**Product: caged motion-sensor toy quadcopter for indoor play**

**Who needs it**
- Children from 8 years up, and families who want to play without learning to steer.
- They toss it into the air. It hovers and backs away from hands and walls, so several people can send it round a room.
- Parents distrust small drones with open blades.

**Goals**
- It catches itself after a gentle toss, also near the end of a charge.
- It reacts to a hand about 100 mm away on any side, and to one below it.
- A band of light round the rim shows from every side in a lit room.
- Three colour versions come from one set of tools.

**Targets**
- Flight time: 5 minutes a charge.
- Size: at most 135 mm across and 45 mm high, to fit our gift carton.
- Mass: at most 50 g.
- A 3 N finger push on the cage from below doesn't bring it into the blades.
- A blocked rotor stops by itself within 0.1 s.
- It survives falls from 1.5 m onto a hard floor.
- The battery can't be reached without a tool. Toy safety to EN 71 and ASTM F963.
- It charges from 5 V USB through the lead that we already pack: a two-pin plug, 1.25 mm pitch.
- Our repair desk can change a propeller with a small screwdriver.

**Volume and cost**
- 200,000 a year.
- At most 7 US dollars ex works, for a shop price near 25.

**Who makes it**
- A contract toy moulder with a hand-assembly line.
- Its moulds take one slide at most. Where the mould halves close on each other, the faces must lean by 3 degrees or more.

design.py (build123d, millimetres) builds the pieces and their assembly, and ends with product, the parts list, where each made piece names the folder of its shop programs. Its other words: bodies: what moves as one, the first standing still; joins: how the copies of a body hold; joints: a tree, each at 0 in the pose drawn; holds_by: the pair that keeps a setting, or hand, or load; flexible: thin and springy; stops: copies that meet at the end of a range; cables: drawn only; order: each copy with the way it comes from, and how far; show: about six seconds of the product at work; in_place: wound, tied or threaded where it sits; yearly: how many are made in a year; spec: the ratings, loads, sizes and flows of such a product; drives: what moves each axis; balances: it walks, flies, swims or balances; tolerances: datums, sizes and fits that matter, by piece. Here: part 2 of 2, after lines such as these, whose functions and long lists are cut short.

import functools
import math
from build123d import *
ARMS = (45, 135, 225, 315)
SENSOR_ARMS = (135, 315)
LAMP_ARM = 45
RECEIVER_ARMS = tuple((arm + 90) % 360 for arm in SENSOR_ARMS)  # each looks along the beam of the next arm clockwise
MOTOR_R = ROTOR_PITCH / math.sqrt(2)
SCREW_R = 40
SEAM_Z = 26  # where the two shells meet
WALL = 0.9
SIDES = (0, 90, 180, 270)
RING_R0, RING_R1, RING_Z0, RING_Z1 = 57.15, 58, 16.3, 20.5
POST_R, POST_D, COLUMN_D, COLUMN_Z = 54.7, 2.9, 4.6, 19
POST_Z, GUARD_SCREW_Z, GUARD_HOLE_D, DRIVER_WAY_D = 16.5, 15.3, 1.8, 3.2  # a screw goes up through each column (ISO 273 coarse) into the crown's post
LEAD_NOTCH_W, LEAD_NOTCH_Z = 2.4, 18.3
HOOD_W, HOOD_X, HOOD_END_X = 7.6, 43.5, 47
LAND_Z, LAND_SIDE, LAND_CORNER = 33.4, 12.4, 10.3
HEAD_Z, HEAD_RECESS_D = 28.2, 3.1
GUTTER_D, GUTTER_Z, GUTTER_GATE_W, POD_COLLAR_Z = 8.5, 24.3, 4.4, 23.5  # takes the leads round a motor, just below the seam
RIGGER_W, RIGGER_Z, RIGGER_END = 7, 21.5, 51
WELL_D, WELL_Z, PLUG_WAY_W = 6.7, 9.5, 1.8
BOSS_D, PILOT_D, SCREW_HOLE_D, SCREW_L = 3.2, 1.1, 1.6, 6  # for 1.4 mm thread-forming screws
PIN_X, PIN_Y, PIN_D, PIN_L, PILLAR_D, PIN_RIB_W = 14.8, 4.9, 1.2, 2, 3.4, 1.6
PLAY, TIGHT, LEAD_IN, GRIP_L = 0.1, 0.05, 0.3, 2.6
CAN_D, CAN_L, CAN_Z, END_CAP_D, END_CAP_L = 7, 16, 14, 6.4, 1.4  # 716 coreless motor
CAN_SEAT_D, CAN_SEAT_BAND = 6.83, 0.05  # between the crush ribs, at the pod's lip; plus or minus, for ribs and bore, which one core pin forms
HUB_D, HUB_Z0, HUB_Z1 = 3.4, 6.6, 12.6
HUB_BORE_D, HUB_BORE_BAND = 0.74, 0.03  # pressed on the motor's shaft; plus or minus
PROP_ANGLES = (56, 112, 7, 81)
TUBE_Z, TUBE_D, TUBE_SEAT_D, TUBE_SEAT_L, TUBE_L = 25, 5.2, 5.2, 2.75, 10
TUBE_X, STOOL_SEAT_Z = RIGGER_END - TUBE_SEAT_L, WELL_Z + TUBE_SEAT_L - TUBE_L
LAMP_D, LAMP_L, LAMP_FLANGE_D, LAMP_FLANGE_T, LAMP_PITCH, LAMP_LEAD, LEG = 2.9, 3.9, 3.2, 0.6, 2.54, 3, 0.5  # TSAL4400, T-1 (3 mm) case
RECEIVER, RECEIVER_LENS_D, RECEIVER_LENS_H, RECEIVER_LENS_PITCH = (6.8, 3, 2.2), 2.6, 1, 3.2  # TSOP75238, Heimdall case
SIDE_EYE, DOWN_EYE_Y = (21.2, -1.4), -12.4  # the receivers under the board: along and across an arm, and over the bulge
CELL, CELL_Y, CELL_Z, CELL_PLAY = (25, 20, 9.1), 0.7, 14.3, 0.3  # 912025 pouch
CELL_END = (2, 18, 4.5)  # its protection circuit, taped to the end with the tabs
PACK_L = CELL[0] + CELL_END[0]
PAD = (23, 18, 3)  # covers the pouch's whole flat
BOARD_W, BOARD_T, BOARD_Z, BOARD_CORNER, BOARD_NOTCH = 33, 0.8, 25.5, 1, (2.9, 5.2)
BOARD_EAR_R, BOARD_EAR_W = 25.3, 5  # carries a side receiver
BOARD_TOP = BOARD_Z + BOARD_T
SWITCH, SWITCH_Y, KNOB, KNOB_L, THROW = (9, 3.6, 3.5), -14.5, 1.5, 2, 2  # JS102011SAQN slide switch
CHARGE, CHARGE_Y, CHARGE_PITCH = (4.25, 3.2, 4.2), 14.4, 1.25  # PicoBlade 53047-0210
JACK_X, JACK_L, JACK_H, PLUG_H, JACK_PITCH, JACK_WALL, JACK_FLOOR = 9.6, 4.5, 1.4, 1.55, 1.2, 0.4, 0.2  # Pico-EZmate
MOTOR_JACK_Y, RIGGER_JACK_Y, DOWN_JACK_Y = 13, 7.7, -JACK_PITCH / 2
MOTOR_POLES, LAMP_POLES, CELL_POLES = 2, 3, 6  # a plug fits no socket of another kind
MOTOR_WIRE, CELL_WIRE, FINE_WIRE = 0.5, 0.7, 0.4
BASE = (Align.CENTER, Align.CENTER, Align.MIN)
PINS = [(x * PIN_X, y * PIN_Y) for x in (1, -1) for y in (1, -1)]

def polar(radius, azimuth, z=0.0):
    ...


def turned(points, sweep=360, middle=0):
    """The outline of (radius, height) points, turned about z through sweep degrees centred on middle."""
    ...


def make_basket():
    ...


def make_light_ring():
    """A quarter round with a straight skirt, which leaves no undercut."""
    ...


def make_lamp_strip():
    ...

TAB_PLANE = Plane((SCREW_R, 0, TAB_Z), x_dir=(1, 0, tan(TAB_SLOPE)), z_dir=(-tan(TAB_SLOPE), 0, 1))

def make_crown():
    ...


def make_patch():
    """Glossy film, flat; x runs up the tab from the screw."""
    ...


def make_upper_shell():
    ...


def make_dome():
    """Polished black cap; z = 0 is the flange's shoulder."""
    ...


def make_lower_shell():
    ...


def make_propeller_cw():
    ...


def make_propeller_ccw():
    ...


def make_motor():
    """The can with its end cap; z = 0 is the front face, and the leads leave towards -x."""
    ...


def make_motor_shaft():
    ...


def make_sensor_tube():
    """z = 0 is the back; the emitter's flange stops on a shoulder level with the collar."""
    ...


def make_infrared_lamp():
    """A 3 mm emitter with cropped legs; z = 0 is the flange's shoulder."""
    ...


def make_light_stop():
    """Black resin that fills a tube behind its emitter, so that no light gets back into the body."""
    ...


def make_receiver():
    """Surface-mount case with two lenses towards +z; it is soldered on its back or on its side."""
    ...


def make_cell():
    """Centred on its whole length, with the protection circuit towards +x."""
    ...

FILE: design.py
def make_foam_pad():
    with BuildPart() as foam:
        with BuildSketch():
            RectangleRounded(PAD[0], PAD[1], 0.5)
        extrude(amount=PAD[2])
    return foam.part


def make_board():
    with BuildPart() as board:
        with BuildSketch() as outline:
            Rectangle(BOARD_W, BOARD_W)
            with GridLocations(BOARD_W, 1, 2, 1):
                Rectangle(2 * BOARD_NOTCH[0], BOARD_NOTCH[1], mode=Mode.SUBTRACT)
            Rectangle(2 * BOARD_EAR_R, BOARD_EAR_W, rotation=RECEIVER_ARMS[0])
            fillet(outline.vertices(), BOARD_CORNER)
            with Locations(PINS):
                Circle(PIN_D / 2 + PLAY, mode=Mode.SUBTRACT)
        extrude(amount=BOARD_T)
    return board.part


def make_switch():
    with BuildPart() as switch:
        Box(*SWITCH, align=BASE)
        with Locations((0, -SWITCH[1] / 2, SWITCH[2] / 2)):
            Box(KNOB + THROW, 3, KNOB + PLAY, mode=Mode.SUBTRACT)
    return switch.part


def make_switch_knob():
    with BuildPart() as knob:
        with Locations((0, -SWITCH[1] / 2 + (1.45 - KNOB_L) / 2, SWITCH[2] / 2)):
            Box(KNOB, KNOB_L + 1.45, KNOB)
    return knob.part


def make_charge_socket():
    with BuildPart() as socket:
        Box(*CHARGE, align=BASE)
        with Locations((0, 0, 1)):
            Box(CHARGE[0] - 0.9, CHARGE[1] - 0.9, CHARGE[2], align=BASE, mode=Mode.SUBTRACT)
        with Locations((0, CHARGE[1] / 2, 1.8)):
            Box(CHARGE[0] - 1.8, 2, CHARGE[2], align=BASE, mode=Mode.SUBTRACT)
        with Locations((0, -0.45, 1)), GridLocations(CHARGE_PITCH, 1, 2, 1):
            Box(0.32, 0.32, 2.4, align=BASE)
    return socket.part


def jack_width(poles):
    return (poles - 1) * JACK_PITCH + 3


def make_socket(poles):
    """A tray that its plug is pressed into from above; the leads leave through slots towards +x."""
    width = jack_width(poles)
    with BuildPart() as socket:
        Box(JACK_L, width, JACK_H, align=BASE)
        with Locations((0, 0, JACK_FLOOR)):
            Box(JACK_L - 2 * JACK_WALL, width - 2 * JACK_WALL, JACK_H, align=BASE, mode=Mode.SUBTRACT)
        with Locations((JACK_L / 2, 0, 0.5)), GridLocations(1, JACK_PITCH, 1, poles):
            Box(1, 0.8, JACK_H, align=BASE, mode=Mode.SUBTRACT)
        with Locations((-JACK_L / 2, JACK_PITCH / 2, JACK_FLOOR)):
            Box(1, 0.7, JACK_H, align=BASE, mode=Mode.SUBTRACT)
    return socket.part


def make_plug(poles):
    width = jack_width(poles)
    with BuildPart() as plug:
        with Locations((0, 0, JACK_FLOOR)):
            Box(JACK_L - 2 * JACK_WALL + 0.02, width - 2 * JACK_WALL + 0.02, PLUG_H - JACK_FLOOR, align=BASE)
        with Locations((-JACK_L / 2 + 0.5, JACK_PITCH / 2, JACK_FLOOR)):
            Box(1, 0.6, PLUG_H - JACK_FLOOR, align=BASE)  # polarising key
    return plug.part


def make_screw():
    """Pan head, cross recess, 1.4 x 6."""
    with BuildPart() as screw:
        Cylinder(1.35, 1.1, align=BASE)
        fillet(screw.edges().sort_by(Axis.Z)[-1], 0.5)
        add(turned([(0, 0), (0.7, 0), (0.7, 1.1 - SCREW_L), (0.15, -SCREW_L), (0, -SCREW_L)]))
        with Locations((0, 0, 0.45)), PolarLocations(0, 2, 20, 180):
            Box(1.6, 0.36, 1, align=BASE, mode=Mode.SUBTRACT)
    return screw.part


def on_arm(arm, radius, z):
    return Rot(0, 0, arm) * Pos(radius, 0, z)


def jack_place(arm, y):
    """The socket in the board's corner that serves this arm; its leads leave towards the nearer side."""
    corner = polar(math.sqrt(2), arm)
    return Pos(round(corner.X) * JACK_X, round(corner.Y) * y, BOARD_TOP) * Rot(0, 0, 0 if corner.X > 0 else 180)


RIGGER_LEADS = (*SENSOR_ARMS, LAMP_ARM)
MOTOR_JACKS = [jack_place(arm, MOTOR_JACK_Y) for arm in ARMS]
LAMP_JACKS = [jack_place(arm, RIGGER_JACK_Y) for arm in RIGGER_LEADS] + [jack_place(ARMS[1], DOWN_JACK_Y)]  # the last is the downward emitter's
CELL_JACK = jack_place(ARMS[0], 0)
TUBE_PLACES = [on_arm(arm, TUBE_X, TUBE_Z) * Rot(0, 90, 0) for arm in SENSOR_ARMS] + [Pos(0, 0, WELL_Z + TUBE_SEAT_L) * Rot(180, 0, 0)]
SIDE_EYES = [Rot(0, 0, arm) * Pos(SIDE_EYE[0], SIDE_EYE[1] + RECEIVER[2] / 2, BOARD_Z - RECEIVER[1] / 2) * Rot(90, 0, 0) for arm in RECEIVER_ARMS]
DOWN_EYE = Pos(0, DOWN_EYE_Y, BOARD_Z) * Rot(180, 0, 0)

if __name__ == "__main__":
    motor, shaft, screw, patch = make_motor(), make_motor_shaft(), make_screw(), make_patch()
    propeller_cw, propeller_ccw = make_propeller_cw(), make_propeller_ccw()
    tube, lamp, light_stop, receiver = make_sensor_tube(), make_infrared_lamp(), make_light_stop(), make_receiver()
    small_socket, small_plug = make_socket(MOTOR_POLES), make_plug(MOTOR_POLES)
    lamp_socket, lamp_plug = make_socket(LAMP_POLES), make_plug(LAMP_POLES)
    rotors = [Pos(polar(MOTOR_R, arm)) * Rot(0, 0, angle) for arm, angle in zip(ARMS, PROP_ANGLES)]
    assembly = Compound(children=[
        Pos() * make_lower_shell(),  # Lower shell-1
        Pos() * make_upper_shell(),  # Upper shell-1
        Pos(0, 0, LAND_Z - WALL) * make_dome(),  # Dome-1
        Pos() * make_crown(),  # Crown-1
        Pos() * make_basket(),  # Basket-1
        Pos() * make_light_ring(),  # Light ring-1
        Pos() * make_lamp_strip(),  # Lamp strip-1
        *[Rot(0, 0, arm) * TAB_PLANE.location * patch for arm in ARMS],  # Tab patch
        *[on_arm(arm, SCREW_R, HEAD_Z) * screw for arm in ARMS],  # Screw
        *[on_arm(side, POST_R, GUARD_SCREW_Z) * Rot(180, 0, 0) * screw for side in SIDES],  # Screw
        *[on_arm(arm, MOTOR_R, CAN_Z) * motor for arm in ARMS],  # Motor
        *[on_arm(arm, MOTOR_R, CAN_Z) * shaft for arm in ARMS],  # Motor shaft
        *[place * propeller_cw for place in rotors[0::2]],  # Propeller CW
        *[place * propeller_ccw for place in rotors[1::2]],  # Propeller CCW
        *[place * tube for place in TUBE_PLACES],  # Sensor tube
        *[place * Pos(0, 0, TUBE_SEAT_L) * lamp for place in TUBE_PLACES],  # Infrared emitter
        *[place * light_stop for place in TUBE_PLACES],  # Light stop
        *[place * receiver for place in (*SIDE_EYES, DOWN_EYE)],  # Infrared receiver
        Pos(0, CELL_Y, CELL_Z) * make_cell(),  # Cell-1
        Pos(-CELL_END[0] / 2, CELL_Y, CELL_Z + CELL[2]) * make_foam_pad(),  # Foam pad-1
        Pos(0, 0, BOARD_Z) * make_board(),  # Board-1
        Pos(0, SWITCH_Y, BOARD_TOP) * make_switch(),  # Switch-1
        Pos(THROW / 2, SWITCH_Y, BOARD_TOP) * make_switch_knob(),  # Switch knob-1
        Pos(0, CHARGE_Y, BOARD_TOP) * make_charge_socket(),  # Charge socket-1
        *[place * small_socket for place in MOTOR_JACKS],  # Small socket
        *[place * small_plug for place in MOTOR_JACKS],  # Small plug
        *[place * lamp_socket for place in LAMP_JACKS],  # Lamp socket
        *[place * lamp_plug for place in LAMP_JACKS],  # Lamp plug
        CELL_JACK * make_socket(CELL_POLES),  # Wide socket-1
        CELL_JACK * make_plug(CELL_POLES),  # Wide plug-1
    ])


def lead(d, colour, *points):
    """A wire through (place, direction) pairs."""
    return {"d": d, "finish": f"{colour} plastic", "through": [["frame", [round(v, 2) for v in at], [round(v, 3) for v in Vector(way).normalized()]] for at, way in points]}


def along_arm(points):
    """Places and directions given along +x, turned onto the first arm."""
    return [[tuple(Vector(v).rotate(Axis.Z, ARMS[0])) for v in point] for point in points]


def in_corner(arm, points):
    """The way of a wire in the first corner, mirrored into the corner of this arm."""
    x, y, _ = (round(v) for v in polar(math.sqrt(2), arm))
    return [[(v[0] * x, v[1] * y, v[2]) for v in point] for point in points]


X, Y, Z, BACK = (1, 0, 0), (0, 1, 0), (0, 0, 1), (-1, 0, 0)
PLUG_X, PLUG_Z = JACK_X + JACK_L / 2 - JACK_WALL, BOARD_TOP + 0.9
LEG_OUT = LAMP_FLANGE_T + LAMP_LEAD - TUBE_SEAT_L  # how far the legs stand out behind a tube


def motor_lead(arm, side, colour):
    y, z = side * JACK_PITCH / 2, CAN_Z + CAN_L - END_CAP_L / 2
    way = [((PLUG_X, MOTOR_JACK_Y + y, PLUG_Z), X), *along_arm([((22, y * 1.6, 28.2), (1, 0, 0.3)), ((MOTOR_R - END_CAP_D / 2 + 0.05, y, z), X)])]
    return lead(MOTOR_WIRE, colour, *in_corner(arm, way))


def rigger_lead(arm, side, colour):
    """From the board along the arm, through the pod's gutter and past the screw boss, to an emitter or to the lamp strip."""
    low, round_can = GUTTER_Z + FINE_WIRE, (CAN_D + GUTTER_D) / 4
    way = [((PLUG_X, RIGGER_JACK_Y + (side + 1) * JACK_PITCH / 2, PLUG_Z), X), ((15.3 - side * 0.4, 11.2, PLUG_Z + 0.1), (0.15, 1, 0))]
    arm_way = [((22.5, -1.5 + side * 0.5, PLUG_Z + 0.1), (1, 0.3, 0)), ((26.6, side * 0.9, SEAM_Z + 0.1), (1, side * 0.2, -0.7))]
    arm_way += [(tuple(polar(round_can, side * a, low) + Vector(MOTOR_R, 0)), tuple(polar(1, side * (a - 90)))) for a in (140, 90, 40)]
    arm_way += [((37, side * 1.6, low), X), ((SCREW_R, side * 2.1, low), X)]
    if arm in SENSOR_ARMS:
        arm_way += [((TUBE_X - LEG_OUT, side * LAMP_PITCH / 2, TUBE_Z), X)]
    else:  # a bow under the hood lets the guard hang 6 mm low until it is screwed on; pulled right out, it still ends above the blades
        arm_way += [((HOOD_X - 1, side * 2, low - 0.7), X), ((HOOD_END_X + 0.5, side * 1.2, SEAM_Z + 3.5), X)]
        arm_way += [((RIGGER_END, side * 0.5, TUBE_Z), (0.4, 0, -1)), ((53.2, side * 0.5, 21), (0.7, 0, -1)), ((RING_R1 - 1.1, side * 0.5, LEAD_NOTCH_Z + 0.7), X)]
    return lead(FINE_WIRE, colour, *in_corner(arm, way + along_arm(arm_way)))


def cell_lead(pole, colour):
    """Bunched through the board's right notch."""
    place, z = pole - (CELL_POLES - 1) / 2, CELL_Z + CELL[2] / 2
    y = place * (CELL_WIRE + 0.05)
    return lead(CELL_WIRE, colour, ((PACK_L / 2, y, z), X), ((16.1, y, z + 3), Z), ((13.8, y * 1.15, PLUG_Z - 0.2), (-1, place * 0.08, 0.35)), ((PLUG_X, place * JACK_PITCH, PLUG_Z), BACK))


def down_emitter_lead(side, colour):
    """Under the cell, and up through the board's left notch."""
    leg, y, z = side * LAMP_PITCH / 2, side * JACK_PITCH / 2, CELL_Z - 0.3
    tip = WELL_Z + TUBE_SEAT_L + LEG_OUT
    return lead(FINE_WIRE, colour, ((0, leg, tip), Z), ((-2.6, leg, z), BACK), ((-13.2, y, z), BACK), ((-15.2, y, z + 2.3), Z), ((-15.2, y, BOARD_Z - 0.7), Z), ((-PLUG_X, y, PLUG_Z), X))


def copies(piece, count):
    return [f"{piece}-{k + 1}" for k in range(count)]


def from_arm(arm, out, up):
    return [round(v, 3) for v in polar(out, arm, up)]


PROPELLERS = ["Propeller CW-1", "Propeller CCW-1", "Propeller CW-2", "Propeller CCW-2"]
ROTORS = [f"rotor {k + 1}" for k in range(4)]
SOCKETS = copies("Small socket", 4) + copies("Lamp socket", 4) + ["Wide socket-1"]
PLUGS = copies("Small plug", 4) + copies("Lamp plug", 4) + ["Wide plug-1"]
SOLDERED_ON_TOP, RECEIVERS = ["Charge socket-1", *SOCKETS], copies("Infrared receiver", 3)
BODY_SCREWS, GUARD_SCREWS = copies("Screw", 8)[:4], copies("Screw", 8)[4:]
UP, DOWN = [0, 0, 1], [0, 0, -1]
PINK, BLACK = "#f478b4 plastic", "#161616 plastic"
# The four rotors lift 69 gf on a full cell, 64 gf at 3.7 V (26,800 rpm, 1.4 A a motor) and 54 gf with hot motors on a nearly flat one;
# hovering takes 22,500 rpm and 1.07 A a motor, at 77% duty
MOTOR = "coreless DC motor 716, 3.7 V, 58000 rpm free, 0.82 ohm, 1.7 A at most under its propeller, 4.5 A stalled, two of each hand"
# Plus and minus. Seen from the shaft, red and blue turn clockwise, white and black anticlockwise; the shafts point down,
# so white and black drive the CW propellers (clockwise from above), red and blue the CCW ones
MOTOR_COLOURS = (("white", "black"), ("red", "blue"))
PLUS_SIDES = (-1, 1)  # plus is pin 1 of every motor's plug: the inner pin in the first and third corner, the outer one in the others
SLIDE_SWITCH = "slide switch SPDT JS102011SAQN, 6 V 0.3 A"

product = {
    "name": "Caged motion-sensor toy quadcopter",
    "yearly": 200000,
    "pieces": {
        "Lower shell": {"folder": "lower_shell", "material": "PP", "finish": BLACK},
        "Upper shell": {"folder": "upper_shell", "material": "ABS", "finish": PINK},
        "Dome": {"folder": "dome", "material": "ABS", "finish": "#0c0c0e plastic"},
        "Crown": {"folder": "crown", "material": "ABS", "finish": PINK},
        "Basket": {"folder": "basket", "material": "PP", "finish": BLACK},
        "Light ring": {"folder": "light_ring", "material": "PP", "finish": "#f6f2fa plastic"},
        "Tab patch": {"folder": "tab_patch", "material": "PET", "finish": "#1e1414 plastic"},
        "Propeller CW": {"folder": "propeller_cw", "material": "PP", "finish": BLACK},
        "Propeller CCW": {"folder": "propeller_ccw", "material": "PP", "finish": BLACK},
        "Sensor tube": {"folder": "sensor_tube", "material": "ABS", "finish": BLACK},
        "Foam pad": {"folder": "foam_pad", "material": "foam", "finish": "dark grey foam"},
        "Board": {"folder": "board", "material": "FR4", "finish": "green"},
        "Screw": {"bought": "TAPPING 1.4x6", "finish": "nickel steel"},
        "Motor": {"bought": MOTOR, "material": "steel", "finish": "nickel steel", "grams": 2.48},
        "Motor shaft": {"bought": MOTOR, "material": "steel", "finish": "steel", "grams": 0.08},
        "Cell": {"bought": "lithium polymer pouch cell 912025, 3.7 V 350 mAh 25C (50C burst), 27 mm long with protection circuit (8 A) and its thermistor", "material": "aluminium", "finish": "aluminium", "grams": 9.1},
        "Lamp strip": {"bought": "flexible LED strip 2.7 mm, 12 colour-changing lamps with resistors, 3.7 V 60 mA", "material": "PET", "finish": "white plastic", "grams": 0.3, "flexible": True},
        "Infrared emitter": {"bought": "infrared emitter diode TSAL4400, 3 mm, 940 nm, 25 degrees, 1.3 V 100 mA", "material": "epoxy", "finish": "clear", "grams": 0.07},
        "Light stop": {"bought": "black potting resin, opaque to infrared", "material": "epoxy", "finish": "black plastic", "grams": 0.02},
        "Infrared receiver": {"bought": "infrared receiver TSOP75238, surface mount, 38 kHz, 50 degrees, 2.5 to 5.5 V", "material": "epoxy", "finish": "black plastic", "grams": 0.08},
        "Switch": {"bought": SLIDE_SWITCH, "material": "steel", "finish": "nickel steel", "grams": 0.25},
        "Switch knob": {"bought": SLIDE_SWITCH, "material": "PA6", "finish": "#c8873c plastic", "grams": 0.02},
        "Charge socket": {"bought": "charge socket PicoBlade 53047-0210, 2 pins, 1.25 mm, 1 A", "material": "PA6", "finish": "#efe6d2 plastic", "grams": 0.06},
        "Small socket": {"bought": "socket Pico-EZmate 78171-0002, 2 pins, 3 A", "material": "PA6", "finish": "black plastic", "grams": 0.03},
        "Small plug": {"bought": "keyed plug Pico-EZmate 78172-0002, 2 pins, 3 A", "material": "PA6", "finish": "white plastic", "grams": 0.03},
        "Lamp socket": {"bought": "socket Pico-EZmate 78171-0003, 3 pins, 3 A", "material": "PA6", "finish": "black plastic", "grams": 0.04},
        "Lamp plug": {"bought": "keyed plug Pico-EZmate 78172-0003, 3 pins, 3 A", "material": "PA6", "finish": "white plastic", "grams": 0.04},
        "Wide socket": {"bought": "socket Pico-EZmate 78171-5006, 6 pins, 3 A a pin", "material": "PA6", "finish": "black plastic", "grams": 0.07},
        "Wide plug": {"bought": "keyed plug Pico-EZmate 78172-5006, 6 pins, 3 A a pin", "material": "PA6", "finish": "white plastic", "grams": 0.07},
    },
    "bodies": {"frame": ["Lower shell-1"], "knob": ["Switch knob-1"], **{rotor: [f"Motor shaft-{k + 1}", PROPELLERS[k]] for k, rotor in enumerate(ROTORS)}},
    "joins": [
        ["Dome-1", "Upper shell-1", "glue"],
        *[[patch, "Crown-1", "glue"] for patch in copies("Tab patch", 4)],
        ["Foam pad-1", "Cell-1", "glue"],
        # the ribs hold each motor against its torque, between a lip and the cap's peg; the tubes' presses only centre, each between a shoulder and the cage
        *[[part, "Lower shell-1", "press"] for part in (*copies("Motor", 4), *copies("Sensor tube", 3))],
        *[[*pair, "press"] for pair in zip(PROPELLERS, copies("Motor shaft", 4))],  # thrust pushes each hub onto its shaft's end
        *[[*pair, "glue"] for piece in ("Infrared emitter", "Light stop") for pair in zip(copies(piece, 3), copies("Sensor tube", 3))],
        *[[part, "Board-1", "solder"] for part in (*SOLDERED_ON_TOP, "Switch-1", *RECEIVERS)],
        *[[*pair, "press"] for pair in zip(PLUGS, SOCKETS)],  # they click in by a detent of their own
    ],
    "joints": [
        *[{"name": rotor, "type": "hinge", "on": "frame", "moves": rotor, "at": list(polar(MOTOR_R, arm, CAN_Z)), "axis": UP} for rotor, arm in zip(ROTORS, ARMS)],
        {"name": "switch", "type": "slide", "on": "frame", "moves": "knob", "at": [THROW / 2, SWITCH_Y, BOARD_TOP + SWITCH[2] / 2], "axis": [1, 0, 0], "range": [-THROW, 0], "holds_by": ["Switch knob-1", "Switch-1"]},
    ],
    "stops": [{"joint": "switch", "at": at, "between": ["Switch knob-1", "Switch-1"]} for at in (-THROW, 0)],
    # rated is the torque at 1.1 A (hovering takes 0.53 mN m), peak the stalled one, and speed the free one
    "drives": [{"joint": rotor, "by": [f"Motor-{k + 1}", f"Motor shaft-{k + 1}"], "rated": 0.0006, "peak": 0.0025, "speed": 348000, "brake": False} for k, rotor in enumerate(ROTORS)],
    "balances": True,
    "tolerances": {
        **{hand: {"features": [{"at": [0, 0, HUB_Z1 - GRIP_L / 2], "size": [-HUB_BORE_BAND, HUB_BORE_BAND]}]} for hand in ("Propeller CW", "Propeller CCW")},
        "Lower shell": {"features": [{"at": from_arm(arm, MOTOR_R, (CAN_Z + GUTTER_Z) / 2), "size": [-CAN_SEAT_BAND, CAN_SEAT_BAND]} for arm in ARMS]},
    },
    # VBAT, 3.7 V: the cell (8.75 A, 17.5 A in bursts), through three wires and three 3 A pins a pole (J1), which bear more than its 8 A protection lets through;
    #     it gives 3.3 A hovering and 5.8 A at full throttle; U1 ramps each start over 0.3 s and caps the duty on a full cell, which keeps it to 6.2 A
    # VSW, 3.7 V, 0.25 A: VBAT through the slide switch when on; feeds the regulator, the lamp strip and the emitters. The motors' current doesn't pass the switch
    # +2V8, 30 mA: regulator U3; feeds the controller U1 and its four body lamps, the motion sensor U2 and the receivers U4, U6 and U7
    # VUSB, 5 V, 0.28 A: a USB lead in the charge socket (J2) feeds the charger U5, whose 4.2 V (VCHG) reach the cell only when the switch is off.
    #     Through Q9 it lights the two back body lamps while the cell takes charge; they go out when it is full
    # Motors 1 to 4: MOSFETs Q1 to Q4 (20 A) with flyback diodes (1 A mean, 3.5 A peak), two-pin plugs J3 to J6 with plus on pin 1, leads along the arms; no brakes or encoders
    # Jam: each MOSFET stands on a 20 milliohm shunt that U1 reads, as it does VSW. A motor that takes over 1 A at less than 1.5 V an ampere (duty x VSW)
    #     has stalled, hot or cold, on a full cell or a flat one; 50 ms of that shut all four gates until the toy is tossed again
    # Side emitters: Q5 and Q6, plugs J7 and J8, leads through the outriggers; U6 and U7 look along their beams from the roots of the two other arms
    # Downward emitter: Q8, plug J10; U4 takes its echo through the bulge. All three send 38 kHz bursts in turn, and the weakest burst that comes back gives the distance
    # Lamp strip: Q7, plug J9, leads through the back right outrigger
    # J7 to J10 have three pins, so that they and the motors' plugs can't be swapped: emitters use pins 1 and 2, the strip pins 3 and 2
    # Stop: switching off takes the controller's supply away, and pull-down resistors shut all four motor gates; so does its watchdog
    "cables": [
        *[cell_lead(pole, "red" if pole < CELL_POLES / 2 else "black") for pole in range(CELL_POLES)],
        *[motor_lead(arm, side, colour) for k, arm in enumerate(ARMS) for side, colour in zip((PLUS_SIDES[k % 2], -PLUS_SIDES[k % 2]), MOTOR_COLOURS[k % 2])],
        *[rigger_lead(arm, side, colour) for arm in RIGGER_LEADS for side, colour in ((1, "red"), (-1, "black"))],
        *[down_emitter_lead(side, colour) for side, colour in ((1, "red"), (-1, "black"))],
    ],
    "order": [
        {"put": ["Lower shell-1"]},
        *[{"put": [f"Motor-{k + 1}", f"Motor shaft-{k + 1}"], "from": UP, "travel": 25} for k in range(4)],
        {"put": PROPELLERS, "from": DOWN, "travel": 15},  # while the motors' backs can still be propped
        {"group": "down head", "steps": [{"put": ["Sensor tube-3"]}, {"put": ["Infrared emitter-3"], "from": UP, "travel": 10}, {"put": ["Light stop-3"], "in_place": "poured"}]},
        {"put": ["@down head"], "from": DOWN, "travel": 15},
        {"put": ["Cell-1"], "from": UP, "travel": 20},
        {"put": ["Foam pad-1"], "from": UP, "travel": 15},
        {"group": "flight board", "steps": [
            {"put": ["Board-1"]}, {"put": ["Switch-1", "Switch knob-1"], "from": UP, "travel": 10},
            {"put": SOLDERED_ON_TOP, "from": UP, "travel": 12}, {"put": RECEIVERS, "from": DOWN, "travel": 10}]},
        {"put": ["@flight board"], "from": UP, "travel": 22},
        *[step for k, arm in enumerate(SENSOR_ARMS) for step in (
            {"group": f"side head {k + 1}", "steps": [{"put": [f"Sensor tube-{k + 1}"]}, {"put": [f"Infrared emitter-{k + 1}"], "from": from_arm(arm, -1, 0), "travel": 10}, {"put": [f"Light stop-{k + 1}"], "in_place": "poured"}]},
            {"put": [f"@side head {k + 1}"], "from": UP, "travel": 12})],
        {"group": "guard", "steps": [{"put": ["Basket-1"]}, {"put": ["Lamp strip-1"], "in_place": "wound"}, {"put": ["Light ring-1"], "from": UP, "travel": 12}]},
        {"put": PLUGS, "from": UP, "travel": 10},  # the leads are pressed down into the gutters; the guard, brought up round the propellers, waits 6 mm low on the strip's lead
        {"put": ["Crown-1"], "from": UP, "travel": 25},
        {"group": "cover", "steps": [{"put": ["Upper shell-1"]}, {"put": ["Dome-1"], "from": DOWN, "travel": 15}]},
        {"put": ["@cover"], "from": UP, "travel": 20},
        {"put": BODY_SCREWS, "from": UP, "travel": 18},
        {"put": ["@guard"], "from": DOWN, "travel": 20},  # the posts enter first, then the pegs, the tube and the key
        {"put": GUARD_SCREWS, "from": DOWN, "travel": 25},
        *[{"put": [f"Tab patch-{k + 1}"], "from": from_arm(arm, -0.4, 1), "travel": 15} for k, arm in enumerate(ARMS)],
    ],
    "show": [
        {"move": {"switch": -THROW}, "seconds": 0.4},
        {"move": {"switch": 0}, "seconds": 0.4},
        {"light": True, "seconds": 0.6},
        {"move": dict(zip(ROTORS, (-1440, 1440) * 2)), "seconds": 2, "steady": True},
        {"move": dict(zip(ROTORS, (-4320, 3600) * 2)), "seconds": 2.6, "steady": True},
    ],
    "spec": {"size": [122, 122, 38], "grams": 45, "volts": 3.7, "watts": 12.2, "run_hours": 0.095},
}
